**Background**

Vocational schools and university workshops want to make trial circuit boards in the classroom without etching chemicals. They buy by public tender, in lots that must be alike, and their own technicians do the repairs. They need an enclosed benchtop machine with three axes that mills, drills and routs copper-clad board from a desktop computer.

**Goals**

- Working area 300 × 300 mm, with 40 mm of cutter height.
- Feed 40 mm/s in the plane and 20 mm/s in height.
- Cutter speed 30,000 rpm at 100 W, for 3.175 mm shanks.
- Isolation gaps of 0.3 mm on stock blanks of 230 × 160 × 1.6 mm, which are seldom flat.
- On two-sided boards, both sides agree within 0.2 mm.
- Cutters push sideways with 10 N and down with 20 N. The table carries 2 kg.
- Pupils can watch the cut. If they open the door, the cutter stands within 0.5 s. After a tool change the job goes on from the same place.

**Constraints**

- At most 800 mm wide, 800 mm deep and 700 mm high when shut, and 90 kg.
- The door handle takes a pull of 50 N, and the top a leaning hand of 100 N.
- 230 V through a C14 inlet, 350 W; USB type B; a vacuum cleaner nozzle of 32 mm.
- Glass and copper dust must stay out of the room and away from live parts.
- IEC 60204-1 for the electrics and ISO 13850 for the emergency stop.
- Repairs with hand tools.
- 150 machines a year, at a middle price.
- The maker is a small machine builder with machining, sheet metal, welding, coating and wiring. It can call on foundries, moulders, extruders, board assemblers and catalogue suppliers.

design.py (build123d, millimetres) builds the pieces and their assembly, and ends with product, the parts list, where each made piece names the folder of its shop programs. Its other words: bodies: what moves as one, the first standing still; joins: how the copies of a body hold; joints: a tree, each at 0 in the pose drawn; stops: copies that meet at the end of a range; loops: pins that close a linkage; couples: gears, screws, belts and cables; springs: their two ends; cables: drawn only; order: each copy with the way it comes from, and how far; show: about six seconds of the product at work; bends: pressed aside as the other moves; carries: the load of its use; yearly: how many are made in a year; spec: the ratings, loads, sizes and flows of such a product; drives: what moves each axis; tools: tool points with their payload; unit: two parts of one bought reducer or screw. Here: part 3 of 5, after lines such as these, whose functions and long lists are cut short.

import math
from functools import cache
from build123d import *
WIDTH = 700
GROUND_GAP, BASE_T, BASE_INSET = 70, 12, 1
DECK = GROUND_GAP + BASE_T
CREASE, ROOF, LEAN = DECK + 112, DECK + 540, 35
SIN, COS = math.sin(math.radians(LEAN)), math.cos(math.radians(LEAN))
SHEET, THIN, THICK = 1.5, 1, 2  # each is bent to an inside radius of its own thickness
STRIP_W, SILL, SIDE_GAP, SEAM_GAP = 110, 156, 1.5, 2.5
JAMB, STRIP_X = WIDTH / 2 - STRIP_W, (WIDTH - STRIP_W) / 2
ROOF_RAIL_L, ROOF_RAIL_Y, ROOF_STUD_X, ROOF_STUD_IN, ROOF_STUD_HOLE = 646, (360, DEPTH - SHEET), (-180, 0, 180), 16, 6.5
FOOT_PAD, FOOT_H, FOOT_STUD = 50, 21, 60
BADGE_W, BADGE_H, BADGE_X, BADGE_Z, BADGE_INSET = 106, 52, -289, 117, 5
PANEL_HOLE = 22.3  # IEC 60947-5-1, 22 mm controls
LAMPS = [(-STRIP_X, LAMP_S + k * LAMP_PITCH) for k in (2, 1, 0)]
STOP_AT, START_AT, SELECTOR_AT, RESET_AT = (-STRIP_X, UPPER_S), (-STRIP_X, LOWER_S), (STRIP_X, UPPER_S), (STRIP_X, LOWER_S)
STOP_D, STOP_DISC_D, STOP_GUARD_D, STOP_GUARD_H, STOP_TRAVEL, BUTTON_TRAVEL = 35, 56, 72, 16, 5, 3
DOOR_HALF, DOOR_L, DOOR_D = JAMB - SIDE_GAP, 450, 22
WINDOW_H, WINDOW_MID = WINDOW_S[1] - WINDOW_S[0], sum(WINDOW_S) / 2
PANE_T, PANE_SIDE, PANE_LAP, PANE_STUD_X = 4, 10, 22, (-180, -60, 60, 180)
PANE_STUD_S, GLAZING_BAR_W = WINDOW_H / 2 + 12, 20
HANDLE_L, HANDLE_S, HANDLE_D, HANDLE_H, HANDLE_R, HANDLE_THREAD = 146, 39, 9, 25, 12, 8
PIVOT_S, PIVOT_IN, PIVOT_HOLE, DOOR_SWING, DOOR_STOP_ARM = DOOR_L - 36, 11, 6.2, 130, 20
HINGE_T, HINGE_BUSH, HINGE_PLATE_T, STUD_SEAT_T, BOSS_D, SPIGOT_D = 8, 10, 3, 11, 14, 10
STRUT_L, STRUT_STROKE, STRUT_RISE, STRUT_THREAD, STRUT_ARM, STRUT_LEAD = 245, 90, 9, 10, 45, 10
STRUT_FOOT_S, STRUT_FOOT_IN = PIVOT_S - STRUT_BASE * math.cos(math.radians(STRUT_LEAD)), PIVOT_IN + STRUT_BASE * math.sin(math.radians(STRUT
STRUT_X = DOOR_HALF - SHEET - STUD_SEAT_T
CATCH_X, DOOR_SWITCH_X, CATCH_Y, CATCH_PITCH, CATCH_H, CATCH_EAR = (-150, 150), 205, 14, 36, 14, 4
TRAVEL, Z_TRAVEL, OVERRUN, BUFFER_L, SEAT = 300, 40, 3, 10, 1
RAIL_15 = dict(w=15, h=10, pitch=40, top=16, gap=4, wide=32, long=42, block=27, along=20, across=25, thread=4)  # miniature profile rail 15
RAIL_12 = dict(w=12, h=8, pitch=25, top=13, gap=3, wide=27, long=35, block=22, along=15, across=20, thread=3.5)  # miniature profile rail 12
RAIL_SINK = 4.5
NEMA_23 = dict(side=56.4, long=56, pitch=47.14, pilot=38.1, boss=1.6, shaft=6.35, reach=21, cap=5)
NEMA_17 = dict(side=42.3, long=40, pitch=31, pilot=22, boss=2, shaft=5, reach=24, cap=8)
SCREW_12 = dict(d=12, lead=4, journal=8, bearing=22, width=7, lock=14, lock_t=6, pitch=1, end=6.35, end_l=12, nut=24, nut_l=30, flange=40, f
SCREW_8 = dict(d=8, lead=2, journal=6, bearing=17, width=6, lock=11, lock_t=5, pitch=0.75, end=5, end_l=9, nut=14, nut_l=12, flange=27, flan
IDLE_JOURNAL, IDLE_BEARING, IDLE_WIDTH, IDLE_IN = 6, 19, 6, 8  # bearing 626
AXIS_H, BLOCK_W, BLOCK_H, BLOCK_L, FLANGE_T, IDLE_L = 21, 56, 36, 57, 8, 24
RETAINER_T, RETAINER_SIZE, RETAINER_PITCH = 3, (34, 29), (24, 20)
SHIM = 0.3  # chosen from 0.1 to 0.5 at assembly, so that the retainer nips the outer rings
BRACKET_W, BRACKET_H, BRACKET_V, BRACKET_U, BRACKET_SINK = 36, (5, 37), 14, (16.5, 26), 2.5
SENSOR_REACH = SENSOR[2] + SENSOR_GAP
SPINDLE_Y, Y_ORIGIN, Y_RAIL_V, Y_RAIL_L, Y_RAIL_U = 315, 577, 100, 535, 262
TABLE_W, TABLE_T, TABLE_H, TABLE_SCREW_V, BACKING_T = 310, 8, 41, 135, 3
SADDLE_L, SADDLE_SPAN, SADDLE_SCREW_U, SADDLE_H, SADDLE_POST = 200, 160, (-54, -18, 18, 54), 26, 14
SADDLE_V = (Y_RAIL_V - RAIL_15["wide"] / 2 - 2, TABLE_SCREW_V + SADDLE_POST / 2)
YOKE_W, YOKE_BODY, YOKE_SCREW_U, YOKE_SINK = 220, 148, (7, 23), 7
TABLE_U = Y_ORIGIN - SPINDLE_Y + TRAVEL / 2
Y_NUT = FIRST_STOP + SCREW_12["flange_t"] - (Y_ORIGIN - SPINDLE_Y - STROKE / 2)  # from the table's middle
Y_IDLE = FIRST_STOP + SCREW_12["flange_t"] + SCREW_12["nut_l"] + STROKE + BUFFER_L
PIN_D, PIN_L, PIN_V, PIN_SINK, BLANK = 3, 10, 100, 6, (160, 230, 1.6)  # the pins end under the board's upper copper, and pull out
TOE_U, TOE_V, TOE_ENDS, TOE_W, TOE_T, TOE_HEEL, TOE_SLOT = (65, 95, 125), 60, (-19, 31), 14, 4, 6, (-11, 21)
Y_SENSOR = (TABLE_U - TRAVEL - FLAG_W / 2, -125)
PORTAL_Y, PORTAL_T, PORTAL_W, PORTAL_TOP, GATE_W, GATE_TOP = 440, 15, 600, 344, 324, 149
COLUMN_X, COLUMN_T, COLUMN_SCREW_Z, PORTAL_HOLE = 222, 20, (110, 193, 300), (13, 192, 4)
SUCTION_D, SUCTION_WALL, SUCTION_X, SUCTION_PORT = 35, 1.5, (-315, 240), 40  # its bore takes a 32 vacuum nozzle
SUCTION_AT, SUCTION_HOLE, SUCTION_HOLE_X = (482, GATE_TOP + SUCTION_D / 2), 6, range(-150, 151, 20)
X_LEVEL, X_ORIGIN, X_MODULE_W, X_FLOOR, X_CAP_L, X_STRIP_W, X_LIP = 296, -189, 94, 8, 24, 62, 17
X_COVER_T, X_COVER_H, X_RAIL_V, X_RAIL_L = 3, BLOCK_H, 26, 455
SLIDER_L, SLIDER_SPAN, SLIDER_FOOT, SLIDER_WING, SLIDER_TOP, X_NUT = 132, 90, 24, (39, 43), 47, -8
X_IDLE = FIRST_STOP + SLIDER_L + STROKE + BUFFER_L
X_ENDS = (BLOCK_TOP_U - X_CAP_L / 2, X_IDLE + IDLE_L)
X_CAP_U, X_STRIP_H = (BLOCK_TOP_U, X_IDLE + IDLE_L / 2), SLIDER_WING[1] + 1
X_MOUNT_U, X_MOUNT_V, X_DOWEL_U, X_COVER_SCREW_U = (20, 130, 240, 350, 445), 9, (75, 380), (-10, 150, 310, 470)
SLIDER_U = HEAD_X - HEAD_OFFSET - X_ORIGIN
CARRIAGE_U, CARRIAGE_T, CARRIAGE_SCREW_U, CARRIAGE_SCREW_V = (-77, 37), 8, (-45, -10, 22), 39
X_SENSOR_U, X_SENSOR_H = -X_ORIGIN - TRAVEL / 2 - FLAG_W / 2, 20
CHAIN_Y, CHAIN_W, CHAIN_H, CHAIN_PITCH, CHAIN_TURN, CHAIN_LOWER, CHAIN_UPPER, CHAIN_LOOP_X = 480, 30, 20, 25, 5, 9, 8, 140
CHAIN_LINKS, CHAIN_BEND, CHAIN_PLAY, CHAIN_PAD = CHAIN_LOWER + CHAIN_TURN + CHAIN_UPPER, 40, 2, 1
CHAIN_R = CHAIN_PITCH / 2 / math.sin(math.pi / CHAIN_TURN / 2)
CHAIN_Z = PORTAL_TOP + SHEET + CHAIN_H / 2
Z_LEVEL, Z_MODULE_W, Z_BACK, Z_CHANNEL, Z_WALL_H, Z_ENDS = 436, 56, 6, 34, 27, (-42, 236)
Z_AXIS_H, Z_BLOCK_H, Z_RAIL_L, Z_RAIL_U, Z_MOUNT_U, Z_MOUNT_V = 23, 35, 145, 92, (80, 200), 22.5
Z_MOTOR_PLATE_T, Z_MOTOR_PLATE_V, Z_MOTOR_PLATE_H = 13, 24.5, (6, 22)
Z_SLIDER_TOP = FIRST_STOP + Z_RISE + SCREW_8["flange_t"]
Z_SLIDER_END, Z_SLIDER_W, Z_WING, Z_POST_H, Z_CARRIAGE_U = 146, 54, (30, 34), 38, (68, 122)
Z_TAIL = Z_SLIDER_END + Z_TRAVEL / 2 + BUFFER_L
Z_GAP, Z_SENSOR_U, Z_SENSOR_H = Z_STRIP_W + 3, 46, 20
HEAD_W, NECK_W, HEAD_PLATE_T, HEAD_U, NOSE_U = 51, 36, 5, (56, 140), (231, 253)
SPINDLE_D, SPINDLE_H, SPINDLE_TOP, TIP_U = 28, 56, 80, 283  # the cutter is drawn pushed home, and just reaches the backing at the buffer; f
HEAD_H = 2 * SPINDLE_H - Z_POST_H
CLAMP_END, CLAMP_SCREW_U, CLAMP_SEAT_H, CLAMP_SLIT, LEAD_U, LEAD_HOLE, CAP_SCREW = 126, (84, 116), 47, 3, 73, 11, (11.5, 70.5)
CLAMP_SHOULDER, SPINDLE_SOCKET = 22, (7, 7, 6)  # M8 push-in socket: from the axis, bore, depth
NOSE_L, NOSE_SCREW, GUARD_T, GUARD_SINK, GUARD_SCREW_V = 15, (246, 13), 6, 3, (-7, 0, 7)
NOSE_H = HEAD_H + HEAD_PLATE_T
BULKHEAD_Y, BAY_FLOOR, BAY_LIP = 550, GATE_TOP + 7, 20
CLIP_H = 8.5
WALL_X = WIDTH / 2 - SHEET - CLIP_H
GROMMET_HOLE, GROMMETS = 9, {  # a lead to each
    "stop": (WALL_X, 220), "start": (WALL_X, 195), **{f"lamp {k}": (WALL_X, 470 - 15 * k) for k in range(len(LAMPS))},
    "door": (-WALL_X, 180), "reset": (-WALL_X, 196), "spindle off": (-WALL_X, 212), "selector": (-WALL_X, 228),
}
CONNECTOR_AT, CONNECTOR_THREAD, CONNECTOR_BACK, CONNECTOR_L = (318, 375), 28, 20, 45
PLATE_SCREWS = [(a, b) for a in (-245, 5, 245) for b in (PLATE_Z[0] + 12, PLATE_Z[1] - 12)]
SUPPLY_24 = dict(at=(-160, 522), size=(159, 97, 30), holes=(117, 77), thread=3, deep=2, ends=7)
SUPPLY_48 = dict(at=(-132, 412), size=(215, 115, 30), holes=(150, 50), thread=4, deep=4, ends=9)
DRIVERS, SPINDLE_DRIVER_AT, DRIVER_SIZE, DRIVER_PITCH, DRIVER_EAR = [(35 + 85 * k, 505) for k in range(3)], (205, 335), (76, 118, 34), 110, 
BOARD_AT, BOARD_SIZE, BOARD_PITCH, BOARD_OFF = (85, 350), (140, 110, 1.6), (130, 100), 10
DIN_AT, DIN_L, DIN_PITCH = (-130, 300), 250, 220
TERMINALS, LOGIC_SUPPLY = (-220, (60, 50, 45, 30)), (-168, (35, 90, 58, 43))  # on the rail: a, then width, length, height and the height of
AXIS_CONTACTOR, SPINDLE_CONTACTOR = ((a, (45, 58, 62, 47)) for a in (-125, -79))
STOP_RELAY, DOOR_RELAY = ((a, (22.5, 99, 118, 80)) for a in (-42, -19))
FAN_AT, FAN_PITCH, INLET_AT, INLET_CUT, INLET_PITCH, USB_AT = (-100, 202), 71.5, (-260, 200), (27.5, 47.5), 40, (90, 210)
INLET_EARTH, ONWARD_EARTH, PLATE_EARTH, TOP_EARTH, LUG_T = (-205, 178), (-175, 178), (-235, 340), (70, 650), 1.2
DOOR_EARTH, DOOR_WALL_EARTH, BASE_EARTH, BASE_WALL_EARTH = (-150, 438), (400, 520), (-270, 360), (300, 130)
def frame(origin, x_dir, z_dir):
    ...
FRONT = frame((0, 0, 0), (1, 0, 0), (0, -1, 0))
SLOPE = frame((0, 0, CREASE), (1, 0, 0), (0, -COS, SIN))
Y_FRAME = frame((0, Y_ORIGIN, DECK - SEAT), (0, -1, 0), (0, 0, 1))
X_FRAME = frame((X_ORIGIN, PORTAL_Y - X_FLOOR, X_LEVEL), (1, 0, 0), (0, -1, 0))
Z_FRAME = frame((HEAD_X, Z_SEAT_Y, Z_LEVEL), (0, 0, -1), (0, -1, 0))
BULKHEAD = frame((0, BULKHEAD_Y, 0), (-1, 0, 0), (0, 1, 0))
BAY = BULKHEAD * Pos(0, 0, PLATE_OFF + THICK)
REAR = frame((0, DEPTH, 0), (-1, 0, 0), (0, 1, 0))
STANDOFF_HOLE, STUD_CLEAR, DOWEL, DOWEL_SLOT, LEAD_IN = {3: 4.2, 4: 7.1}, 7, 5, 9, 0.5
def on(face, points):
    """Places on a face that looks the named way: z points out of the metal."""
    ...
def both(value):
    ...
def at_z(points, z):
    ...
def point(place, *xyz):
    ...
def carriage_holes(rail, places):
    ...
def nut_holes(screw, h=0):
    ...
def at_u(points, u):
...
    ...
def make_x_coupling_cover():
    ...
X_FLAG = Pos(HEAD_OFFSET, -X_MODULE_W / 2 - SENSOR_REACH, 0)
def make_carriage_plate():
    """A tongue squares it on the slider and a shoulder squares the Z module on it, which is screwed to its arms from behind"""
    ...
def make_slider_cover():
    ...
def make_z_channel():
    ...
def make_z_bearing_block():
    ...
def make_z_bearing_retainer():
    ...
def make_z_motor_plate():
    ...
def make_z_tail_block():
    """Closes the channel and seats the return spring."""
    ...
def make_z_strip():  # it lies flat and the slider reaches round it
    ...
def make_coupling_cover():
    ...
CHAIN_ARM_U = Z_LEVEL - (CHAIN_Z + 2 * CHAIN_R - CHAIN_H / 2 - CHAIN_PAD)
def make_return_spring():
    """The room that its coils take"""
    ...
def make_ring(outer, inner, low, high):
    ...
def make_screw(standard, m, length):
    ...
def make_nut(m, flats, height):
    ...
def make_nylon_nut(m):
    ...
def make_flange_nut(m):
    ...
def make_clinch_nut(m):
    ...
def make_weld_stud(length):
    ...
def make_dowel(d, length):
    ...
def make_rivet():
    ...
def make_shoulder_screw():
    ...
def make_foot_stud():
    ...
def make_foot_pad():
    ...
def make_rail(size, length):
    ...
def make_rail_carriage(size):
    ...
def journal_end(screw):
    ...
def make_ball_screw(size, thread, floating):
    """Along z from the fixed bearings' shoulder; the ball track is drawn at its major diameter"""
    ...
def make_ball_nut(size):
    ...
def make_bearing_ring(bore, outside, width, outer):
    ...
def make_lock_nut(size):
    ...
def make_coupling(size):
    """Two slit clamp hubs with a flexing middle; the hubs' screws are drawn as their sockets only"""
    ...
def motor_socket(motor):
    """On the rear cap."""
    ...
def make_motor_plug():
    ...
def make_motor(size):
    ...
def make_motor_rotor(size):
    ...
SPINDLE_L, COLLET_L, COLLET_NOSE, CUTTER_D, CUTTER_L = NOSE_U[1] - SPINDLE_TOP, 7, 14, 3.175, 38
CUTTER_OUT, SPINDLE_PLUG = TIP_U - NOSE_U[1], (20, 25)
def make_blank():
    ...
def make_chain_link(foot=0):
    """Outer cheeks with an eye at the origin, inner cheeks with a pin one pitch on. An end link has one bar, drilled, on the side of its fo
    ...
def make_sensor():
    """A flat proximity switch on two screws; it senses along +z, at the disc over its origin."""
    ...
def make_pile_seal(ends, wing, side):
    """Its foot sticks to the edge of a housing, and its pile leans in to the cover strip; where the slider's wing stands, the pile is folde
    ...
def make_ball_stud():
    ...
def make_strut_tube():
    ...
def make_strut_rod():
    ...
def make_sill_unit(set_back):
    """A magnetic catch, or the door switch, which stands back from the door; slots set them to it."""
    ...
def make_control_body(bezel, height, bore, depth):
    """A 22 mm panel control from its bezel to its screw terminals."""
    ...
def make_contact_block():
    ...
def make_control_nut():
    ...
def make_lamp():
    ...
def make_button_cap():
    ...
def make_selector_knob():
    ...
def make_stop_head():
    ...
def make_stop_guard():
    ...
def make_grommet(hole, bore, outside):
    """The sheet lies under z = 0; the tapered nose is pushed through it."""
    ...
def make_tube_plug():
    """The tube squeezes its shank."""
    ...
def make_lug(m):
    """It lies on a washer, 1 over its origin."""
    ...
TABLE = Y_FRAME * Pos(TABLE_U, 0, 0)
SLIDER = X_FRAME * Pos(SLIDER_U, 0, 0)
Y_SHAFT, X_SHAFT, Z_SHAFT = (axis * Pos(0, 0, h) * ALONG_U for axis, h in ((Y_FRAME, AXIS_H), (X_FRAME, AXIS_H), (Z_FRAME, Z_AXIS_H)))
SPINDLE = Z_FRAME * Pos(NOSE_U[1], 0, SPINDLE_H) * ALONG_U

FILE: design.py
Y_THREAD, X_THREAD, Z_THREAD = Y_IDLE + IDLE_IN, X_IDLE + IDLE_IN, Z_TAIL + 12
TABLE_TOP = TABLE_H + TABLE_T
FLIP = Rot(180, 0, 0)
LAMP_PLACES = through_slope(LAMPS)
STOP, START, SELECTOR, RESET = through_slope([STOP_AT, START_AT, SELECTOR_AT, RESET_AT])
DOOR_INSIDE = SLOPE * Pos(0, WINDOW_MID, -SHEET)
EARTH_SEATS = {  # each stud has one lug: the sheet that it is welded to, and its place
    "inlet": ("Rear panel", REAR * Pos(*INLET_EARTH, -SHEET) * FLIP * Rot(0, 0, 180)),
    "onward": ("Rear panel", REAR * Pos(*ONWARD_EARTH, -SHEET) * FLIP * Rot(0, 0, -90)),
    "plate": ("Electrical plate", BAY * Pos(*PLATE_EARTH, 0) * Rot(0, 0, 180)),
    "top": ("Top panel", Pos(*TOP_EARTH, ROOF - SHEET) * FLIP),
    "door": ("Door", SLOPE * Pos(*DOOR_EARTH, -SHEET) * Rot(0, 180, 0)),
    "door wall": ("Left side panel", frame((SHEET - WIDTH / 2, *DOOR_WALL_EARTH), (0, 0, 1), (1, 0, 0))),
    "base wall": ("Left side panel", frame((SHEET - WIDTH / 2, *BASE_WALL_EARTH), (0, 1, 0), (1, 0, 0))),
}
EARTH_STUDS = {name: place for name, (sheet, place) in EARTH_SEATS.items()}
LUGS = {**EARTH_STUDS, "base": Pos(*BASE_EARTH, DECK) * Rot(0, 0, 180)}
BAY_Y, CONNECTOR = BAY.position.Y, BULKHEAD * Pos(*CONNECTOR_AT, 0) * FLIP
DOOR_LEAD = Vector(DOOR_SWITCH_X, CATCH_Y + 8, SILL + CATCH_H / 2)


def each(place, face, points):
    return [place * p for p in on(face, points)]

def strut_ends(side):
    x = side * (STRUT_X - STRUT_RISE)
    return point(SLOPE, x, PIVOT_S - STRUT_ARM, -PIVOT_IN), point(SLOPE, x, STRUT_FOOT_S, -STRUT_FOOT_IN)


def strut(side, end):
    top, foot = strut_ends(side)
    return frame((top, foot)[end], foot - top, (-side, 0, 0))


def at_pivot(x):
    """Both pivots, with z pointing to the middle of the cabinet."""
    return [frame(point(SLOPE, side * x, PIVOT_S, -PIVOT_IN), (0, SIN, COS), (-side, 0, 0)) for side in both(1)]


def sensor(place, u, v, h):
    """On the flank of a module, looking outward."""
    return place * frame((u, v, h), (1, 0, 0), (0, math.copysign(1, v), 0))


def chain_pins(x):
    """The chain's pins with the carriage x from where it stands."""
    pins = []
    for k in range(CHAIN_LINKS + 1):
        along = k - CHAIN_LOWER - x / 2 / CHAIN_PITCH
        turn = min(max(along, 0), CHAIN_TURN) * math.pi / CHAIN_TURN
        straight = (min(along, 0) - max(along - CHAIN_TURN, 0)) * CHAIN_PITCH
        pins.append(Vector(CHAIN_LOOP_X + x / 2 + straight + CHAIN_R * math.sin(turn), CHAIN_Y, CHAIN_Z + CHAIN_R * (1 - math.cos(turn))))
    return pins


def chain_bends(x):
    runs = [b - a for a, b in zip(chain_pins(x), chain_pins(x)[1:])]
    return [round(a.get_angle(b), 2) for a, b in zip(runs, runs[1:])]


def panel_way(name, control, at):
    """From a control's terminal to the side wall, and along it to its grommet."""
    corner, (a, b) = point(control, at[0], at[1], at[2] - 32), GROMMETS[name]
    return [point(control, *at), corner, Vector(-a, corner.Y + 70, corner.Z), Vector(-a, BULKHEAD_Y - 30, b)]


def clip_on(route):
    start, end = route[-2:]
    inward = Vector(-math.copysign(1, start.X), 0, 0)
    return frame(start + (end - start) * 0.35 - inward * CLIP_H, end - start, inward)


PANEL_WAYS = {
    "stop": panel_way("stop", STOP, (-6, 14, -42)),
    "start": panel_way("start", START, (-6, 14, -44)),
    "reset": panel_way("reset", RESET, (6, 14, -44)),
    "selector": panel_way("selector", SELECTOR, (6, 14, -44)),
    "spindle off": panel_way("spindle off", SELECTOR, (6, -14, -44)),
    **{f"lamp {k}": panel_way(f"lamp {k}", lamp, (-6, 0, -35)) for k, lamp in enumerate(LAMP_PLACES)},
    "door": [DOOR_LEAD, DOOR_LEAD + (0, 24, 0), DOOR_LEAD + (100, 24, 0), Vector(WALL_X, DOOR_LEAD.Y + 94, DOOR_LEAD.Z), Vector(WALL_X, BULKHEAD_Y - 30, GROMMETS["door"][1])],
}
FLOOR_CLIPS = {"start": (220, 25), "stop": (220, 45), "door": (-220, 10), "reset": (-220, 28), "spindle off": (-220, 46), "selector": (-220, 64)}  # on the bay's floor: a, and how far behind the plate
DECK_CLIPS = {"y motor": (-312, 600), "y home": (-270, 552), "probe": (-255, 222)}
LINKS = [frame(a, b - a, (b - a).cross(Vector(0, 1, 0))) for a, b in zip(chain_pins(0), chain_pins(0)[1:])]
LINK_BODIES = ["frame", *(f"chain link {k}" for k in range(1, CHAIN_LINKS - 1)), "carriage"]
X_SENSOR = sensor(X_FRAME, X_SENSOR_U, -X_MODULE_W / 2, X_SENSOR_H)
Y_SENSOR_PLACE = Y_FRAME * Pos(*Y_SENSOR, SEAT)
Z_SENSORS = [sensor(Z_FRAME, Z_SENSOR_U, v, Z_SENSOR_H) for v in both(-Z_MODULE_W / 2)]
FLAGS = [TABLE * frame((0, -SADDLE_V[1] - THIN, SEAT + SENSOR_REACH), (-1, 0, 0), (0, -1, 0)), SLIDER * X_FLAG * Pos(0, 0, SLIDER_TOP)]
SADDLES = [TABLE * Rot(0, 0, turn) * Pos(0, Y_RAIL_V, 0) for turn in (180, 0)]
TOES = [TABLE * Pos(side * TOE_U[1], v, TABLE_TOP + BACKING_T) * Rot(0, 0, 90 - 90 * side) for side in both(-1) for v in both(TOE_V)]
PROBE_LUG = TOES[0] * Pos(0, 0, BLANK[2] + TOE_T - 1) * Rot(0, 0, -90)
X_MOTOR, Y_MOTOR = (shaft * Pos(0, 0, -BLOCK_L) * Rot(0, 0, turn) for shaft, turn in ((X_SHAFT, -90), (Y_SHAFT, 90)))
Z_MOTOR = Z_SHAFT * Pos(0, 0, Z_ENDS[0] - Z_MOTOR_PLATE_T) * Rot(0, 0, 180)
MOTOR_PLUGS = [place * motor_socket(motor) for place, motor in ((X_MOTOR, NEMA_23), (Y_MOTOR, NEMA_23), (Z_MOTOR, NEMA_17))]
SPINDLE_PLUG_PLACE = Z_FRAME * frame((LEAD_U, SPINDLE_SOCKET[0], SPINDLE_H), (-1, 0, 0), (0, 1, 0))
X_SEAL = ((X_ENDS[0] + X_CAP_L, X_IDLE), tuple(SLIDER_U + d for d in both(SLIDER_L / 2 + 1)))  # its ends, and where the slider stands
Z_SEAL = ((RETAINER_T, Z_TAIL), (Z_SLIDER_TOP - 1, Z_SLIDER_END + 1))
RAIL_UNITS = {"Mains terminals": TERMINALS, "Logic supply": LOGIC_SUPPLY, "Axis contactor": AXIS_CONTACTOR, "Spindle contactor": SPINDLE_CONTACTOR, "Stop relay": STOP_RELAY, "Door relay": DOOR_RELAY}
PLACES = {
    "Front frame": [Location()],
    "Left side panel": [Location()],
    "Right side panel": [Location()],
    "Roof rail": [Pos(0, y, ROOF - SHEET) for y in ROOF_RAIL_Y],
    "Hinge plate": [jamb_plane(x).location for x in (-JAMB - SHEET, JAMB + SHEET + HINGE_PLATE_T)],
    "Weld boss": [strut(side, 1) * Pos(0, 0, -STRUT_RISE) * FLIP for side in both(1)],
    "Top panel": [Location()],
    "Roof stud": on("-z", at_z(ROOF_STUDS, ROOF - SHEET)),
    "Roof nut": on("-z", at_z(ROOF_STUDS, ROOF - 2 * SHEET)),
    "Shell clinch nut": on("+z", at_z(SHELL_HOLES, DECK + SHEET)),
    "Rear clinch nut": each(REAR, "-z", at_z(REAR_HOLES, -2 * SHEET)),
    "Sill clinch nut": on("-z", at_z(SILL_HOLES, SILL - SHEET)),
    "Shell screw": on("-z", at_z(SHELL_HOLES, GROUND_GAP)),
    "Shell pin": on("+z", at_z(SHELL_PINS, GROUND_GAP + 1)),
    "Badge": [FRONT * Pos(BADGE_X, BADGE_Z, 0)],
    "Badge rivet": each(FRONT * Pos(BADGE_X, BADGE_Z, 0), "+z", at_z(BADGE_HOLES, THIN)),
    "Rear panel": [REAR],
    "Rear cover": [REAR],
    "Rear screw": each(REAR, "+z", at_z(REAR_HOLES, 0)),
    "Foot stud": on("+z", at_z(FEET, FOOT_H)),
    "Foot pad": on("+z", at_z(FEET, FOOT_H)),
    "Foot nut": on("-z", at_z(FEET, GROUND_GAP)),
    "Door": [SLOPE],
    "Hinge block": at_pivot(DOOR_HALF - SHEET),
    "Hinge bush": at_pivot(DOOR_HALF - SHEET),
    "Hinge pin": at_pivot(JAMB),
    "Hinge nut": [p * FLIP for p in at_pivot(JAMB + SHEET + HINGE_PLATE_T)],
    "Door stop screw": [p * Pos(DOOR_STOP_ARM, 0, HINGE_T) for p in at_pivot(DOOR_HALF - SHEET)],
    "Window": [DOOR_INSIDE * Pos(0, 0, -PANE_T)],
    "Glazing bar": [DOOR_INSIDE * Pos(0, s, -PANE_T - SHEET) for s in both(PANE_STUD_S)],
    "Window stud": each(DOOR_INSIDE, "-z", at_z(PANE_STUDS, 0)),
    "Window nut": each(DOOR_INSIDE, "-z", at_z(PANE_STUDS, -PANE_T - SHEET)),
    "Handle": [SLOPE * Pos(0, HANDLE_S, 0)],
    "Handle screw": each(SLOPE, "-z", [(x, HANDLE_S, -SHEET) for x in both(HANDLE_L / 2)]),
    "Door ball stud": [strut(side, 0) * Pos(0, 0, -STRUT_RISE) for side in both(1)],
    "Frame ball stud": [strut(side, 1) * Pos(0, 0, -STRUT_RISE) for side in both(1)],
    "Gas spring tube": [strut(side, 0) for side in both(1)],
    "Gas spring rod": [strut(side, 1) for side in both(1)],
    "Door catch": [Pos(x, CATCH_Y, SILL) for x in CATCH_X],
    "Door switch": [Pos(DOOR_SWITCH_X, CATCH_Y, SILL)],
    "Sill screw": on("+z", at_z(SILL_HOLES, SILL + CATCH_EAR)),
    "Red lamp": [LAMP_PLACES[0]],
    "Yellow lamp": [LAMP_PLACES[1]],
    "Green lamp": [LAMP_PLACES[2]],
    "Stop guard": [STOP],
    "Stop disc": [STOP],
    "Stop switch": [STOP * Pos(0, 0, 2)],
    "Stop head": [STOP * Pos(0, 0, 2)],
    "Start switch": [START],
    "Start button": [START],
    "Reset switch": [RESET],
    "Reset button": [RESET],
    "Selector switch": [SELECTOR],
    "Selector knob": [SELECTOR],
    "Control nut": [p * Pos(0, 0, -SHEET) for p in (*LAMP_PLACES, STOP, START, RESET, SELECTOR)],
    "Stop contacts": [STOP * Pos(0, 0, 2)],
    "Start contacts": [START],
    "Reset contacts": [RESET],
    "Selector contacts": [SELECTOR],
    "Base plate": [Location()],
    "Portal": [FRONT * Pos(0, 0, -PORTAL_Y)],
    "Column": [frame((x, 0, 0), (0, 1, 0), (1, 0, 0)) for x in both(COLUMN_X)],
    "Column screw": each(FRONT, "+z", at_z(COLUMN_HOLES, -PORTAL_Y - 8.5)),
    "Bridge screw": on("-z", at_z(BRIDGE_FEET, GROUND_GAP)),
    "Bridge dowel": on("+z", at_z(BRIDGE_DOWELS, DECK - 9)),
    "Suction tube": [Pos(0, *SUCTION_AT)],
    "Tube plug": on("+x", [(SUCTION_X[1], *SUCTION_AT)]),
    "Port grommet": on("-x", [(-WIDTH / 2, *SUCTION_AT)]),
    "Chain tray": [Pos(0, 0, PORTAL_TOP)],
    "Tray screw": on("+z", at_z(TRAY_HOLES, PORTAL_TOP + SHEET)),
    "Chain foot": LINKS[:1],
    "Chain link": LINKS[1:-1],
    "Chain head": LINKS[-1:],
    "Chain foot screw": on("+z", at_z(CHAIN_HOLES[0], CHAIN_Z + 2 - CHAIN_H / 2)),
    "Chain head screw": on("+z", at_z(CHAIN_HOLES[1], CHAIN_Z + 2 * CHAIN_R + 2 - CHAIN_H / 2)),
    "Chain foot nut": on("-z", at_z(CHAIN_HOLES[0], PORTAL_TOP)),
    "Chain head nut": on("-z", at_z(CHAIN_HOLES[1], Z_LEVEL - CHAIN_ARM_U - THICK)),
    "Y ball screw": [Y_SHAFT],
    "Y thrust inner ring": [Y_SHAFT * Pos(0, 0, -k * SCREW_12["width"]) for k in (1, 2)],
    "Y thrust outer ring": [Y_SHAFT * Pos(0, 0, -k * SCREW_12["width"]) for k in (1, 2)],
    "Y shim": [Y_SHAFT * Pos(0, 0, -2 * SCREW_12["width"])],
    "Y lock nut": [Y_SHAFT * Pos(0, 0, -2 * SCREW_12["width"]) * FLIP],
    "Y coupling": [Y_SHAFT * Pos(0, 0, journal_end(SCREW_12) - 0.5) * FLIP],
    "Y motor": [Y_MOTOR],
    "Y motor rotor": [Y_SHAFT * Pos(0, 0, -BLOCK_L)],
    "Y ball nut": [Y_SHAFT * Pos(0, 0, TABLE_U + Y_NUT)],
    "Y nut screw": each(Y_SHAFT, "-z", at_z(nut_holes(SCREW_12), TABLE_U + Y_NUT - SCREW_12["flange_t"])),
    "Y retainer screw": each(Y_FRAME, "+x", at_u(RETAINER_HOLES, RETAINER_T)),
    "Y motor screw": each(Y_FRAME, "-x", at_u(MOTOR_HOLES, -BLOCK_L - NEMA_23["cap"])),
    "Y idle inner ring": [Y_SHAFT * Pos(0, 0, Y_THREAD)],
    "Y idle outer ring": [Y_SHAFT * Pos(0, 0, Y_THREAD)],
    "Y circlip": [Y_SHAFT * Pos(0, 0, Y_THREAD)],
    "Y buffer": [Y_SHAFT * Pos(0, 0, u) for u in (RETAINER_T, Y_IDLE - BUFFER_L)],
    "X ball screw": [X_SHAFT],
    "X thrust inner ring": [X_SHAFT * Pos(0, 0, -k * SCREW_12["width"]) for k in (1, 2)],
    "X thrust outer ring": [X_SHAFT * Pos(0, 0, -k * SCREW_12["width"]) for k in (1, 2)],
    "X shim": [X_SHAFT * Pos(0, 0, -2 * SCREW_12["width"])],
    "X lock nut": [X_SHAFT * Pos(0, 0, -2 * SCREW_12["width"]) * FLIP],
    "X coupling": [X_SHAFT * Pos(0, 0, journal_end(SCREW_12) - 0.5) * FLIP],
    "X motor": [X_MOTOR],
    "X motor rotor": [X_SHAFT * Pos(0, 0, -BLOCK_L)],
    "X ball nut": [X_SHAFT * Pos(0, 0, SLIDER_U + X_NUT)],
    "X nut screw": each(X_SHAFT, "-z", at_z(nut_holes(SCREW_12), SLIDER_U + X_NUT - SCREW_12["flange_t"])),
    "X retainer screw": each(X_FRAME, "+x", at_u(RETAINER_HOLES, RETAINER_T)),
    "X motor screw": each(X_FRAME, "-x", at_u(MOTOR_HOLES, -BLOCK_L - NEMA_23["cap"])),
    "X idle inner ring": [X_SHAFT * Pos(0, 0, X_THREAD)],
    "X idle outer ring": [X_SHAFT * Pos(0, 0, X_THREAD)],
    "X circlip": [X_SHAFT * Pos(0, 0, X_THREAD)],
    "X buffer": [X_SHAFT * Pos(0, 0, u) for u in (RETAINER_T, X_IDLE - BUFFER_L)],
    "Z ball screw": [Z_SHAFT],
    "Z thrust inner ring": [Z_SHAFT * Pos(0, 0, -k * SCREW_8["width"]) for k in (1, 2)],
    "Z thrust outer ring": [Z_SHAFT * Pos(0, 0, -k * SCREW_8["width"]) for k in (1, 2)],
    "Z shim": [Z_SHAFT * Pos(0, 0, -2 * SCREW_8["width"])],
    "Z lock nut": [Z_SHAFT * Pos(0, 0, -2 * SCREW_8["width"]) * FLIP],
    "Z coupling": [Z_SHAFT * Pos(0, 0, journal_end(SCREW_8) - 0.5) * FLIP],
    "Z motor": [Z_MOTOR],
    "Z motor rotor": [Z_SHAFT * Pos(0, 0, Z_ENDS[0] - Z_MOTOR_PLATE_T)],
    "Z ball nut": [Z_SHAFT * Pos(0, 0, Z_SLIDER_TOP)],
    "Z nut screw": each(Z_SHAFT, "-z", at_z(nut_holes(SCREW_8), Z_SLIDER_TOP - SCREW_8["flange_t"])),
    "Z retainer screw": each(Z_FRAME, "+x", at_u(Z_RETAINER_HOLES, RETAINER_T)),
    "Motor plug": MOTOR_PLUGS,
    "Drive block": [Y_FRAME, X_FRAME],
    "Idle block": [Y_FRAME * Pos(Y_IDLE, 0, 0), X_FRAME * Pos(X_IDLE, 0, 0)],
    "Bearing retainer": [Y_SHAFT, X_SHAFT],
    "Nut bracket": [SLIDER * Pos(X_NUT, 0, 0)],
    "Nut shim": [SLIDER * Pos(X_NUT, 0, BRACKET_H[1])],
    "Switch flag": FLAGS,
    "Flag screw": each(FLAGS[0], "+z", at_z(FLAG_HOLES, 0)) + each(FLAGS[1], "-z", at_z(FLAG_HOLES, -THIN)),
    "Y rail": [Y_FRAME * Pos(Y_RAIL_U, v, 0) for v in both(Y_RAIL_V)],
    "Y rail carriage": [TABLE * Pos(u, v, 0) for v in both(Y_RAIL_V) for u in both(SADDLE_SPAN / 2)],
    "Y rail screw": each(Y_FRAME, "+z", at_z(Y_RAIL_HOLES, RAIL_15["h"] - RAIL_SINK)),
    "Y carriage screw": [p for place in SADDLES for p in each(place, "+z", at_z(SADDLE_HOLES, RAIL_15["top"] + 5))],
    "X rail": [X_FRAME * Pos(X_RAIL_U, v, 0) for v in both(X_RAIL_V)],
    "X rail carriage": [SLIDER * Pos(u, v, 0) for u, v in X_CARRIAGES],
    "X rail screw": each(X_FRAME, "+z", at_z(X_RAIL_HOLES, RAIL_15["h"] - RAIL_SINK)),
    "X carriage screw": each(SLIDER, "+z", at_z(carriage_holes(RAIL_15, X_CARRIAGES), RAIL_15["top"] + 5)),
    "Z rail": [Z_FRAME * Pos(Z_RAIL_U, 0, 0)],
    "Z rail carriage": [Z_FRAME * Pos(u, 0, 0) for u in Z_CARRIAGE_U],
    "Z rail screw": each(Z_FRAME, "+z", at_z(Z_RAIL_HOLES, RAIL_12["h"] - RAIL_SINK)),
    "Z carriage screw": each(Z_FRAME, "+z", at_z(Z_CARRIAGE_HOLES, RAIL_12["top"] + 5)),
    "Y block screw": on("-z", y_to_deck(Y_BLOCK_FEET, GROUND_GAP)),
    "Saddle": SADDLES,
    "Nut yoke": [TABLE * Pos(Y_NUT, 0, 0)],
    "Yoke screw": each(TABLE * Pos(Y_NUT, 0, 0), "+z", at_z(YOKE_HOLES, BRACKET_H[1] - YOKE_SINK)),
    "Y cover": [Location()],
    "Y cover screw": on("+z", at_z(Y_COVER_HOLES, DECK + THIN)),
    "Table": [TABLE * Pos(0, 0, TABLE_H)],
    "Table screw": each(TABLE, "+z", at_z(TABLE_HOLES, TABLE_TOP)),
    "Locating pin": each(TABLE, "+z", at_z(PIN_HOLES, TABLE_TOP - PIN_SINK)),
    "Backing sheet": [TABLE * Pos(0, 0, TABLE_TOP)],
    "Board blank": [TABLE * Pos(0, 0, TABLE_TOP + BACKING_T)],
    "Board clamp": TOES,
    "Board clamp screw": [place * Pos(0, 0, BLANK[2] + TOE_T + LUG_T * (place is TOES[0])) for place in TOES],
    "Probe lug": [PROBE_LUG],
    "Y home switch": [Y_SENSOR_PLACE],
    "Y switch screw": each(Y_SENSOR_PLACE, "+z", at_z(SENSOR_HOLES, 3)),
    "X base": [X_FRAME],
    "X block screw": each(X_FRAME, "-z", at_z(X_BLOCK_FEET, -X_FLOOR)),
    "X mount screw": each(X_FRAME, "-z", at_z(X_MOUNT_HOLES, -X_FLOOR - PORTAL_T)),
    "X dowel": each(X_FRAME, "-z", [(u, 0, 0) for u in X_DOWEL_U]),
    "X upper cover": [X_FRAME],
    "X lower cover": [X_FRAME],
    "X cover screw": [p for face, v in zip(("-y", "+y"), both(X_MODULE_W / 2)) for p in each(X_FRAME, face, [(u, v, -X_FLOOR / 2) for u in X_COVER_SCREW_U])],
    "X strip seat": [X_FRAME * Pos(u, 0, BLOCK_H) for u in X_CAP_U],
    "X strip": [X_FRAME * Pos(0, 0, X_STRIP_H)],
    "X end cap": [X_FRAME * Pos(u, 0, X_STRIP_H + THIN) for u in X_CAP_U],
    "X cap screw": each(X_FRAME, "+z", at_z(X_CAP_HOLES, X_STRIP_H + THIN + THICK)),
    "X coupling cover": [X_FRAME * Pos(0, 0, BLOCK_H)],
    "X coupling cover screw": each(X_FRAME, "+z", at_z(X_HATCH_HOLES, BLOCK_H + THICK)),
    "X upper seal": [X_FRAME * Pos(0, X_MODULE_W / 2 - X_LIP, X_COVER_H)],
    "X lower seal": [X_FRAME * Pos(0, X_LIP - X_MODULE_W / 2, X_COVER_H)],
    "X home switch": [X_SENSOR],
    "X switch screw": each(X_SENSOR, "+z", at_z(SENSOR_HOLES, 3)),
    "X slider": [SLIDER],
    "X bracket screw": each(SLIDER * Pos(X_NUT, 0, 0), "+z", at_z(BRACKET_HOLES, SLIDER_WING[1] - BRACKET_SINK)),
    "Carriage plate": [SLIDER * Pos(0, 0, SLIDER_TOP)],
    "Carriage plate screw": each(SLIDER, "+z", at_z(CARRIAGE_HOLES, SLIDER_TOP + CARRIAGE_T - 4.5)),
    "Slider cover": [SLIDER * Pos(0, 0, SLIDER_TOP + CARRIAGE_T + SEAT)],
    "Slider cover screw": each(SLIDER, "+z", at_z(RAMP_HOLES, SLIDER_TOP + CARRIAGE_T + SEAT + THIN)),
    "Z channel": [Z_FRAME],
    "Z mount screw": each(Z_FRAME, "-z", at_z(Z_MOUNT_HOLES, -Z_BACK - CARRIAGE_T)),
    "Z bearing block": [Z_FRAME],
    "Z bearing retainer": [Z_SHAFT],
    "Z tail block": [Z_FRAME],
    "Z block screw": each(Z_FRAME, "-z", at_z(Z_BLOCK_FEET + Z_TAIL_FEET, -Z_BACK)),
    "Z motor plate": [Z_FRAME],
    "Z motor screw": each(Z_FRAME, "+x", at_u(Z_MOTOR_HOLES, Z_ENDS[0] - 5)),
    "Z motor plate screw": each(Z_FRAME, "-x", at_u(Z_MOTOR_PLATE_HOLES, Z_ENDS[0] - Z_MOTOR_PLATE_T)),
    "Z upper buffer": [Z_SHAFT * Pos(0, 0, RETAINER_T)],
    "Z lower buffer": [Z_SHAFT * Pos(0, 0, Z_TAIL - BUFFER_L)],
    "Return spring": [Z_SHAFT * Pos(0, 0, Z_SLIDER_END)],
    "Z strip": [Z_FRAME * Pos(0, 0, Z_BLOCK_H)],
    "Coupling cover": [Z_FRAME * Pos(0, 0, Z_BLOCK_H + THIN)],
    "Coupling cover screw": each(Z_FRAME, "+z", at_z(Z_COVER_HOLES, Z_BLOCK_H + THIN + THICK)),
    "Z strip screw": each(Z_FRAME, "+z", at_z(Z_TAIL_HOLES, Z_BLOCK_H + THIN)),
    "Z right seal": [Z_FRAME * Pos(0, Z_CHANNEL / 2, Z_WALL_H)],
    "Z left seal": [Z_FRAME * Pos(0, -Z_CHANNEL / 2, Z_WALL_H)],
    "Z switch": Z_SENSORS,
    "Z switch screw": [p for place in Z_SENSORS for p in each(place, "+z", at_z(SENSOR_HOLES, 3))],
    "Chain bracket": [Z_FRAME],
    "Chain bracket screw": each(Z_FRAME, "-z", at_z(CHAIN_BRACKET_HOLES, -Z_BACK - THICK)),
    "Z slider": [Z_FRAME],
    "Spindle clamp": [Z_FRAME],
    "Clamp screw": each(Z_FRAME, "+z", at_z(CLAMP_HOLES, CLAMP_SEAT_H)),
    "Head plate": [Z_FRAME * Pos(0, 0, HEAD_H)],
    "Head screw": each(Z_FRAME, "+z", at_z(HEAD_HOLES, NOSE_H)),
    "Head cap": [Z_FRAME],
    "Head cap screw": each(Z_FRAME, "-x", at_u(CAP_HOLES, HEAD_U[0] - THIN)),
    "Nose collar": [Z_FRAME],
    "Nose block": [Z_FRAME],
    "Nose screw": each(Z_FRAME, "+z", at_z(NOSE_HOLES, NOSE_H + NOSE_L)),
    "Chip guard": [Z_FRAME],
    "Guard screw": each(Z_FRAME, "-x", at_u(GUARD_HOLES, NOSE_U[0] + GUARD_SINK)),
    "Spindle motor": [SPINDLE],
    "Spindle rotor": [SPINDLE],
    "Spindle plug": [SPINDLE_PLUG_PLACE],
    "Collet": [SPINDLE * Pos(0, 0, COLLET_NOSE)],
    "Collet nut": [SPINDLE * Pos(0, 0, COLLET_NOSE)],
    "Cutter": [SPINDLE * Pos(0, 0, CUTTER_OUT)],
    "Bulkhead": [BULKHEAD],
    "Grommet": each(BULKHEAD, "-z", at_z(GROMMETS.values(), 0)),
    "Machine socket": [CONNECTOR],
    "Machine socket nut": [CONNECTOR * Pos(0, 0, -SHEET)],
    "Machine plug": [CONNECTOR],
    "Plate standoff": each(BULKHEAD, "+z", at_z(PLATE_SCREWS, 0)),
    "Electrical plate": [BAY],
    "Plate clinch nut": each(BAY, "-z", at_z(DRIVER_HOLES + DIN_HOLES + CARRIER_HOLES, -THICK)),
    "Plate screw": each(BAY, "+z", at_z(PLATE_SCREWS, 0)),
    "Supply carrier": [BAY],
    "Carrier screw": each(BAY, "+z", at_z(CARRIER_HOLES, THICK)),
    "Axis supply": [BAY * Pos(*SUPPLY_24["at"], THICK)],
    "Axis supply screw": each(BAY, "-z", at_z(SUPPLY_24_HOLES, 0)),
    "Spindle supply": [BAY * Pos(*SUPPLY_48["at"], THICK)],
    "Spindle supply screw": each(BAY, "-z", at_z(SUPPLY_48_HOLES, 0)),

    "Stepper driver": each(BAY, "+z", at_z(DRIVERS, 0)),
    "Spindle driver": [BAY * Pos(*SPINDLE_DRIVER_AT, 0)],
    "Driver screw": each(BAY, "+z", at_z(DRIVER_HOLES, DRIVER_EAR)),
    "Mounting rail": [BAY * Pos(*DIN_AT, 0)],
    "Mounting rail screw": each(BAY, "+z", at_z(DIN_HOLES, 1)),
    "Mains terminals": [BAY * Pos(TERMINALS[0], DIN_AT[1], 0)],
    "Logic supply": [BAY * Pos(LOGIC_SUPPLY[0], DIN_AT[1], 0)],
    "Axis contactor": [BAY * Pos(AXIS_CONTACTOR[0], DIN_AT[1], 0)],
    "Spindle contactor": [BAY * Pos(SPINDLE_CONTACTOR[0], DIN_AT[1], 0)],
    "Stop relay": [BAY * Pos(STOP_RELAY[0], DIN_AT[1], 0)],
    "Door relay": [BAY * Pos(DOOR_RELAY[0], DIN_AT[1], 0)],
    "Board standoff": each(BAY, "+z", at_z(BOARD_HOLES, -THICK)),
    "Controller board": [BAY * Pos(*BOARD_AT, BOARD_OFF)],
    "Board screw": each(BAY, "+z", at_z(BOARD_HOLES, BOARD_OFF + BOARD_SIZE[2])),
    "Mains inlet": [REAR * Pos(*INLET_AT, 0)],
    "Inlet screw": each(REAR, "+z", at_z(INLET_HOLES, 3)),
    "Inlet nut": each(REAR, "-z", at_z(INLET_HOLES, -SHEET)),
    "USB socket": [REAR * Pos(*USB_AT, 0)],
    "USB socket nut": [REAR * Pos(*USB_AT, -SHEET)],
    "Fan frame": [REAR * Pos(*FAN_AT, -SHEET - 25)],
    "Fan rotor": [REAR * Pos(*FAN_AT, -SHEET - 25)],
    "Fan filter": [REAR * Pos(*FAN_AT, 0)],
    "Fan screw": each(REAR, "+z", at_z(FAN_HOLES, 4)),
    "Fan nut": each(REAR, "-z", at_z(FAN_HOLES, -SHEET - 25)),
    "Earth stud": list(EARTH_STUDS.values()),
    "Earth stud washer": list(EARTH_STUDS.values()),
    "Earth lug": list(LUGS.values()),
    "Earth nut": [p * Pos(0, 0, 1 + LUG_T) for p in EARTH_STUDS.values()],
    "Earth washer": [LUGS["base"]],
    "Earth screw": [LUGS["base"] * Pos(0, 0, 1 + LUG_T)],
    "Cable clip": [clip_on(route) for route in PANEL_WAYS.values()],
    "Floor clip": [Pos(-a, BAY_Y + level, BAY_FLOOR + SHEET) for a, level in FLOOR_CLIPS.values()],
    "Deck clip": [Pos(x, y, DECK) * Rot(0, 0, 90 * (name != "y home")) for name, (x, y) in DECK_CLIPS.items()],
}

if __name__ == "__main__":
    assembly = Compound(children=[
        *[place * make_front_frame() for place in PLACES["Front frame"]],  # Front frame
        *[place * make_left_side_panel() for place in PLACES["Left side panel"]],  # Left side panel
        *[place * make_right_side_panel() for place in PLACES["Right side panel"]],  # Right side panel
        *[place * make_roof_rail() for place in PLACES["Roof rail"]],  # Roof rail
        *[place * make_hinge_plate() for place in PLACES["Hinge plate"]],  # Hinge plate
        *[place * make_weld_boss() for place in PLACES["Weld boss"]],  # Weld boss
        *[place * make_top_panel() for place in PLACES["Top panel"]],  # Top panel
        *[place * make_weld_stud(8) for place in PLACES["Roof stud"]],  # Roof stud
        *[place * make_flange_nut(4) for place in PLACES["Roof nut"]],  # Roof nut
        *[place * make_clinch_nut(5) for place in PLACES["Shell clinch nut"]],  # Shell clinch nut
        *[place * make_clinch_nut(4) for place in PLACES["Rear clinch nut"]],  # Rear clinch nut
        *[place * make_clinch_nut(3) for place in PLACES["Sill clinch nut"]],  # Sill clinch nut
        *[place * make_screw("ISO4762", 5, 16) for place in PLACES["Shell screw"]],  # Shell screw
        *[place * make_dowel(DOWEL, 20) for place in PLACES["Shell pin"]],  # Shell pin
        *[place * make_badge() for place in PLACES["Badge"]],  # Badge
        *[place * make_rivet() for place in PLACES["Badge rivet"]],  # Badge rivet
        *[place * make_rear_panel() for place in PLACES["Rear panel"]],  # Rear panel
        *[place * make_rear_cover() for place in PLACES["Rear cover"]],  # Rear cover
        *[place * make_screw("ISO7380", 4, 6) for place in PLACES["Rear screw"]],  # Rear screw
        *[place * make_foot_stud() for place in PLACES["Foot stud"]],  # Foot stud
        *[place * make_foot_pad() for place in PLACES["Foot pad"]],  # Foot pad
        *[place * make_nut(8, 13, 6.8) for place in PLACES["Foot nut"]],  # Foot nut
        *[place * make_door() for place in PLACES["Door"]],  # Door
        *[place * make_hinge_block() for place in PLACES["Hinge block"]],  # Hinge block
        *[place * make_ring(HINGE_BUSH + 0.03, 8.04, 0, HINGE_T) for place in PLACES["Hinge bush"]],  # Hinge bush
        *[place * make_shoulder_screw() for place in PLACES["Hinge pin"]],  # Hinge pin
        *[place * make_flange_nut(6) for place in PLACES["Hinge nut"]],  # Hinge nut
        *[place * make_screw("ISO4762", 8, 16) for place in PLACES["Door stop screw"]],  # Door stop screw
        *[place * make_window() for place in PLACES["Window"]],  # Window
        *[place * make_glazing_bar() for place in PLACES["Glazing bar"]],  # Glazing bar
        *[place * make_weld_stud(12) for place in PLACES["Window stud"]],  # Window stud
        *[place * make_nylon_nut(4) for place in PLACES["Window nut"]],  # Window nut
        *[place * make_handle() for place in PLACES["Handle"]],  # Handle
        *[place * make_screw("ISO7380", 4, 8) for place in PLACES["Handle screw"]],  # Handle screw
        *[place * make_ball_stud() for place in PLACES["Door ball stud"]],  # Door ball stud
        *[place * make_ball_stud() for place in PLACES["Frame ball stud"]],  # Frame ball stud
        *[place * make_strut_tube() for place in PLACES["Gas spring tube"]],  # Gas spring tube
        *[place * make_strut_rod() for place in PLACES["Gas spring rod"]],  # Gas spring rod
        *[place * make_sill_unit(0) for place in PLACES["Door catch"]],  # Door catch
        *[place * make_sill_unit(1.5) for place in PLACES["Door switch"]],  # Door switch
        *[place * make_screw("ISO4762", 3, 8) for place in PLACES["Sill screw"]],  # Sill screw
        *[place * make_lamp() for place in PLACES["Red lamp"]],  # Red lamp
        *[place * make_lamp() for place in PLACES["Yellow lamp"]],  # Yellow lamp
        *[place * make_lamp() for place in PLACES["Green lamp"]],  # Green lamp
        *[place * make_stop_guard() for place in PLACES["Stop guard"]],  # Stop guard
        *[place * make_ring(STOP_DISC_D, PANEL_HOLE, 1, 2) for place in PLACES["Stop disc"]],  # Stop disc
        *[place * make_control_body(28, 10, 18, 30) for place in PLACES["Stop switch"]],  # Stop switch
        *[place * make_stop_head() for place in PLACES["Stop head"]],  # Stop head
        *[place * make_control_body(26, 10, 19, 30) for place in PLACES["Start switch"]],  # Start switch
        *[place * make_button_cap() for place in PLACES["Start button"]],  # Start button
        *[place * make_control_body(26, 10, 19, 30) for place in PLACES["Reset switch"]],  # Reset switch
        *[place * make_button_cap() for place in PLACES["Reset button"]],  # Reset button
        *[place * make_control_body(26, 10, 19, 30) for place in PLACES["Selector switch"]],  # Selector switch
        *[place * make_selector_knob() for place in PLACES["Selector knob"]],  # Selector knob
        *[place * make_control_nut() for place in PLACES["Control nut"]],  # Control nut
        *[place * make_contact_block() for place in PLACES["Stop contacts"]],  # Stop contacts
        *[place * make_contact_block() for place in PLACES["Start contacts"]],  # Start contacts
        *[place * make_contact_block() for place in PLACES["Reset contacts"]],  # Reset contacts
        *[place * make_contact_block() for place in PLACES["Selector contacts"]],  # Selector contacts
        *[place * make_base_plate() for place in PLACES["Base plate"]],  # Base plate
        *[place * make_portal() for place in PLACES["Portal"]],  # Portal
        *[place * make_column() for place in PLACES["Column"]],  # Column
        *[place * make_screw("ISO4762", 8, 20) for place in PLACES["Column screw"]],  # Column screw
        *[place * make_screw("ISO4762", 8, 25) for place in PLACES["Bridge screw"]],  # Bridge screw
        *[place * make_dowel(DOWEL, 20) for place in PLACES["Bridge dowel"]],  # Bridge dowel
        *[place * make_suction_tube() for place in PLACES["Suction tube"]],  # Suction tube
        *[place * make_tube_plug() for place in PLACES["Tube plug"]],  # Tube plug
        *[place * make_grommet(SUCTION_PORT, SUCTION_D - 2 * SUCTION_WALL, SUCTION_PORT + 8) for place in PLACES["Port grommet"]],  # Port grommet
        *[place * make_chain_tray() for place in PLACES["Chain tray"]],  # Chain tray
        *[place * make_screw("ISO7380", 4, 8) for place in PLACES["Tray screw"]],  # Tray screw
        *[place * make_chain_link(-1) for place in PLACES["Chain foot"]],  # Chain foot
        *[place * make_chain_link() for place in PLACES["Chain link"]],  # Chain link
        *[place * make_chain_link(1) for place in PLACES["Chain head"]],  # Chain head
        *[place * make_screw("ISO7380", 3, 8) for place in PLACES["Chain foot screw"]],  # Chain foot screw
        *[place * make_screw("ISO7380", 3, 10) for place in PLACES["Chain head screw"]],  # Chain head screw
        *[place * make_nylon_nut(3) for place in PLACES["Chain foot nut"]],  # Chain foot nut
        *[place * make_nylon_nut(3) for place in PLACES["Chain head nut"]],  # Chain head nut
        *[place * make_ball_screw(12, Y_THREAD, True) for place in PLACES["Y ball screw"]],  # Y ball screw
        *[place * make_bearing_ring(8, 22, 7, False) for place in PLACES["Y thrust inner ring"]],  # Y thrust inner ring
        *[place * make_bearing_ring(8, 22, 7, True) for place in PLACES["Y thrust outer ring"]],  # Y thrust outer ring
        *[place * make_ring(22 - 0.05, 16, -SHIM, 0) for place in PLACES["Y shim"]],  # Y shim
        *[place * make_lock_nut(12) for place in PLACES["Y lock nut"]],  # Y lock nut
        *[place * make_coupling(12) for place in PLACES["Y coupling"]],  # Y coupling
        *[place * make_motor(23) for place in PLACES["Y motor"]],  # Y motor
        *[place * make_motor_rotor(23) for place in PLACES["Y motor rotor"]],  # Y motor rotor
        *[place * make_ball_nut(12) for place in PLACES["Y ball nut"]],  # Y ball nut
        *[place * make_screw("ISO4762", 4, 16) for place in PLACES["Y nut screw"]],  # Y nut screw
        *[place * make_screw("ISO4762", 3, 8) for place in PLACES["Y retainer screw"]],  # Y retainer screw
        *[place * make_screw("ISO4762", 4, 12) for place in PLACES["Y motor screw"]],  # Y motor screw
        *[place * make_bearing_ring(IDLE_JOURNAL, IDLE_BEARING, IDLE_WIDTH, False) for place in PLACES["Y idle inner ring"]],  # Y idle inner ring
        *[place * make_bearing_ring(IDLE_JOURNAL, IDLE_BEARING, IDLE_WIDTH, True) for place in PLACES["Y idle outer ring"]],  # Y idle outer ring
        *[place * make_ring(8.4, 5.7, IDLE_WIDTH + 0.05, IDLE_WIDTH + 0.75) for place in PLACES["Y circlip"]],  # Y circlip
        *[place * make_ring(24, 14, 0, BUFFER_L) for place in PLACES["Y buffer"]],  # Y buffer
        *[place * make_ball_screw(12, X_THREAD, True) for place in PLACES["X ball screw"]],  # X ball screw
        *[place * make_bearing_ring(8, 22, 7, False) for place in PLACES["X thrust inner ring"]],  # X thrust inner ring
        *[place * make_bearing_ring(8, 22, 7, True) for place in PLACES["X thrust outer ring"]],  # X thrust outer ring
        *[place * make_ring(22 - 0.05, 16, -SHIM, 0) for place in PLACES["X shim"]],  # X shim
        *[place * make_lock_nut(12) for place in PLACES["X lock nut"]],  # X lock nut
        *[place * make_coupling(12) for place in PLACES["X coupling"]],  # X coupling
        *[place * make_motor(23) for place in PLACES["X motor"]],  # X motor
        *[place * make_motor_rotor(23) for place in PLACES["X motor rotor"]],  # X motor rotor
        *[place * make_ball_nut(12) for place in PLACES["X ball nut"]],  # X ball nut
        *[place * make_screw("ISO4762", 4, 16) for place in PLACES["X nut screw"]],  # X nut screw
        *[place * make_screw("ISO4762", 3, 8) for place in PLACES["X retainer screw"]],  # X retainer screw
        *[place * make_screw("ISO4762", 4, 12) for place in PLACES["X motor screw"]],  # X motor screw
        *[place * make_bearing_ring(IDLE_JOURNAL, IDLE_BEARING, IDLE_WIDTH, False) for place in PLACES["X idle inner ring"]],  # X idle inner ring
        *[place * make_bearing_ring(IDLE_JOURNAL, IDLE_BEARING, IDLE_WIDTH, True) for place in PLACES["X idle outer ring"]],  # X idle outer ring
        *[place * make_ring(8.4, 5.7, IDLE_WIDTH + 0.05, IDLE_WIDTH + 0.75) for place in PLACES["X circlip"]],  # X circlip
        *[place * make_ring(24, 14, 0, BUFFER_L) for place in PLACES["X buffer"]],  # X buffer
        *[place * make_ball_screw(8, Z_THREAD, False) for place in PLACES["Z ball screw"]],  # Z ball screw
        *[place * make_bearing_ring(6, 17, 6, False) for place in PLACES["Z thrust inner ring"]],  # Z thrust inner ring
        *[place * make_bearing_ring(6, 17, 6, True) for place in PLACES["Z thrust outer ring"]],  # Z thrust outer ring
        *[place * make_ring(17 - 0.05, 11, -SHIM, 0) for place in PLACES["Z shim"]],  # Z shim
        *[place * make_lock_nut(8) for place in PLACES["Z lock nut"]],  # Z lock nut
        *[place * make_coupling(8) for place in PLACES["Z coupling"]],  # Z coupling
        *[place * make_motor(17) for place in PLACES["Z motor"]],  # Z motor
        *[place * make_motor_rotor(17) for place in PLACES["Z motor rotor"]],  # Z motor rotor
        *[place * make_ball_nut(8) for place in PLACES["Z ball nut"]],  # Z ball nut
        *[place * make_screw("ISO4762", 3, 10) for place in PLACES["Z nut screw"]],  # Z nut screw
        *[place * make_screw("ISO4762", 3, 8) for place in PLACES["Z retainer screw"]],  # Z retainer screw
        *[place * make_motor_plug() for place in PLACES["Motor plug"]],  # Motor plug
        *[place * make_drive_block() for place in PLACES["Drive block"]],  # Drive block
        *[place * make_idle_block() for place in PLACES["Idle block"]],  # Idle block
        *[place * make_bearing_retainer() for place in PLACES["Bearing retainer"]],  # Bearing retainer
        *[place * make_nut_bracket() for place in PLACES["Nut bracket"]],  # Nut bracket
        *[place * make_nut_shim() for place in PLACES["Nut shim"]],  # Nut shim
        *[place * make_switch_flag() for place in PLACES["Switch flag"]],  # Switch flag
        *[place * make_screw("ISO7380", 3, 6) for place in PLACES["Flag screw"]],  # Flag screw
        *[place * make_rail(15, Y_RAIL_L) for place in PLACES["Y rail"]],  # Y rail
        *[place * make_rail_carriage(15) for place in PLACES["Y rail carriage"]],  # Y rail carriage
        *[place * make_screw("ISO4762", 3, 10) for place in PLACES["Y rail screw"]],  # Y rail screw
        *[place * make_screw("ISO4762", 3, 8) for place in PLACES["Y carriage screw"]],  # Y carriage screw
        *[place * make_rail(15, X_RAIL_L) for place in PLACES["X rail"]],  # X rail
        *[place * make_rail_carriage(15) for place in PLACES["X rail carriage"]],  # X rail carriage
        *[place * make_screw("ISO4762", 3, 12) for place in PLACES["X rail screw"]],  # X rail screw
        *[place * make_screw("ISO4762", 3, 8) for place in PLACES["X carriage screw"]],  # X carriage screw
        *[place * make_rail(12, Z_RAIL_L) for place in PLACES["Z rail"]],  # Z rail
        *[place * make_rail_carriage(12) for place in PLACES["Z rail carriage"]],  # Z rail carriage
        *[place * make_screw("ISO4762", 3, 8) for place in PLACES["Z rail screw"]],  # Z rail screw
        *[place * make_screw("ISO4762", 3, 8) for place in PLACES["Z carriage screw"]],  # Z carriage screw
        *[place * make_screw("ISO4762", 5, 20) for place in PLACES["Y block screw"]],  # Y block screw
        *[place * make_saddle() for place in PLACES["Saddle"]],  # Saddle
        *[place * make_nut_yoke() for place in PLACES["Nut yoke"]],  # Nut yoke
        *[place * make_screw("ISO4762", 5, 12) for place in PLACES["Yoke screw"]],  # Yoke screw
        *[place * make_y_cover() for place in PLACES["Y cover"]],  # Y cover
        *[place * make_screw("ISO7380", 4, 8) for place in PLACES["Y cover screw"]],  # Y cover screw
        *[place * make_table() for place in PLACES["Table"]],  # Table
        *[place * make_screw("ISO10642", 5, 20) for place in PLACES["Table screw"]],  # Table screw
        *[place * make_dowel(PIN_D, PIN_L) for place in PLACES["Locating pin"]],  # Locating pin
        *[place * make_backing_sheet() for place in PLACES["Backing sheet"]],  # Backing sheet
        *[place * make_blank() for place in PLACES["Board blank"]],  # Board blank
        *[place * make_board_clamp() for place in PLACES["Board clamp"]],  # Board clamp
        *[place * make_screw("ISO4762", 5, 16) for place in PLACES["Board clamp screw"]],  # Board clamp screw
        *[place * make_lug(5) for place in PLACES["Probe lug"]],  # Probe lug
        *[place * make_sensor() for place in PLACES["Y home switch"]],  # Y home switch
        *[place * make_screw("ISO4762", 3, 10) for place in PLACES["Y switch screw"]],  # Y switch screw
        *[place * make_x_base() for place in PLACES["X base"]],  # X base
        *[place * make_screw("ISO10642", 5, 16) for place in PLACES["X block screw"]],  # X block screw
        *[place * make_screw("ISO4762", 5, 25) for place in PLACES["X mount screw"]],  # X mount screw
        *[place * make_dowel(DOWEL, 20) for place in PLACES["X dowel"]],  # X dowel
        *[place * make_x_upper_cover() for place in PLACES["X upper cover"]],  # X upper cover
        *[place * make_x_lower_cover() for place in PLACES["X lower cover"]],  # X lower cover
        *[place * make_screw("ISO7380", 3, 8) for place in PLACES["X cover screw"]],  # X cover screw
        *[place * make_x_strip_seat() for place in PLACES["X strip seat"]],  # X strip seat
        *[place * make_x_strip() for place in PLACES["X strip"]],  # X strip
        *[place * make_x_end_cap() for place in PLACES["X end cap"]],  # X end cap
        *[place * make_screw("ISO7380", 4, 20) for place in PLACES["X cap screw"]],  # X cap screw
        *[place * make_x_coupling_cover() for place in PLACES["X coupling cover"]],  # X coupling cover
        *[place * make_screw("ISO7380", 3, 8) for place in PLACES["X coupling cover screw"]],  # X coupling cover screw
        *[place * make_pile_seal(*X_SEAL, 1) for place in PLACES["X upper seal"]],  # X upper seal
        *[place * make_pile_seal(*X_SEAL, -1) for place in PLACES["X lower seal"]],  # X lower seal
        *[place * make_sensor() for place in PLACES["X home switch"]],  # X home switch
        *[place * make_screw("ISO4762", 3, 6) for place in PLACES["X switch screw"]],  # X switch screw
        *[place * make_x_slider() for place in PLACES["X slider"]],  # X slider
        *[place * make_screw("ISO7380", 4, 10) for place in PLACES["X bracket screw"]],  # X bracket screw
        *[place * make_carriage_plate() for place in PLACES["Carriage plate"]],  # Carriage plate
        *[place * make_screw("ISO4762", 4, 10) for place in PLACES["Carriage plate screw"]],  # Carriage plate screw
        *[place * make_slider_cover() for place in PLACES["Slider cover"]],  # Slider cover
        *[place * make_screw("ISO7380", 3, 6) for place in PLACES["Slider cover screw"]],  # Slider cover screw
        *[place * make_z_channel() for place in PLACES["Z channel"]],  # Z channel
        *[place * make_screw("ISO4762", 4, 16) for place in PLACES["Z mount screw"]],  # Z mount screw
        *[place * make_z_bearing_block() for place in PLACES["Z bearing block"]],  # Z bearing block
        *[place * make_z_bearing_retainer() for place in PLACES["Z bearing retainer"]],  # Z bearing retainer
        *[place * make_z_tail_block() for place in PLACES["Z tail block"]],  # Z tail block
        *[place * make_screw("ISO10642", 4, 12) for place in PLACES["Z block screw"]],  # Z block screw
        *[place * make_z_motor_plate() for place in PLACES["Z motor plate"]],  # Z motor plate
        *[place * make_screw("ISO4762", 3, 12) for place in PLACES["Z motor screw"]],  # Z motor screw
        *[place * make_screw("ISO4762", 3, 20) for place in PLACES["Z motor plate screw"]],  # Z motor plate screw
        *[place * make_ring(15, 9, 0, BUFFER_L) for place in PLACES["Z upper buffer"]],  # Z upper buffer
        *[place * make_ring(22, 15, 0, BUFFER_L) for place in PLACES["Z lower buffer"]],  # Z lower buffer
        *[place * make_return_spring() for place in PLACES["Return spring"]],  # Return spring
        *[place * make_z_strip() for place in PLACES["Z strip"]],  # Z strip
        *[place * make_coupling_cover() for place in PLACES["Coupling cover"]],  # Coupling cover
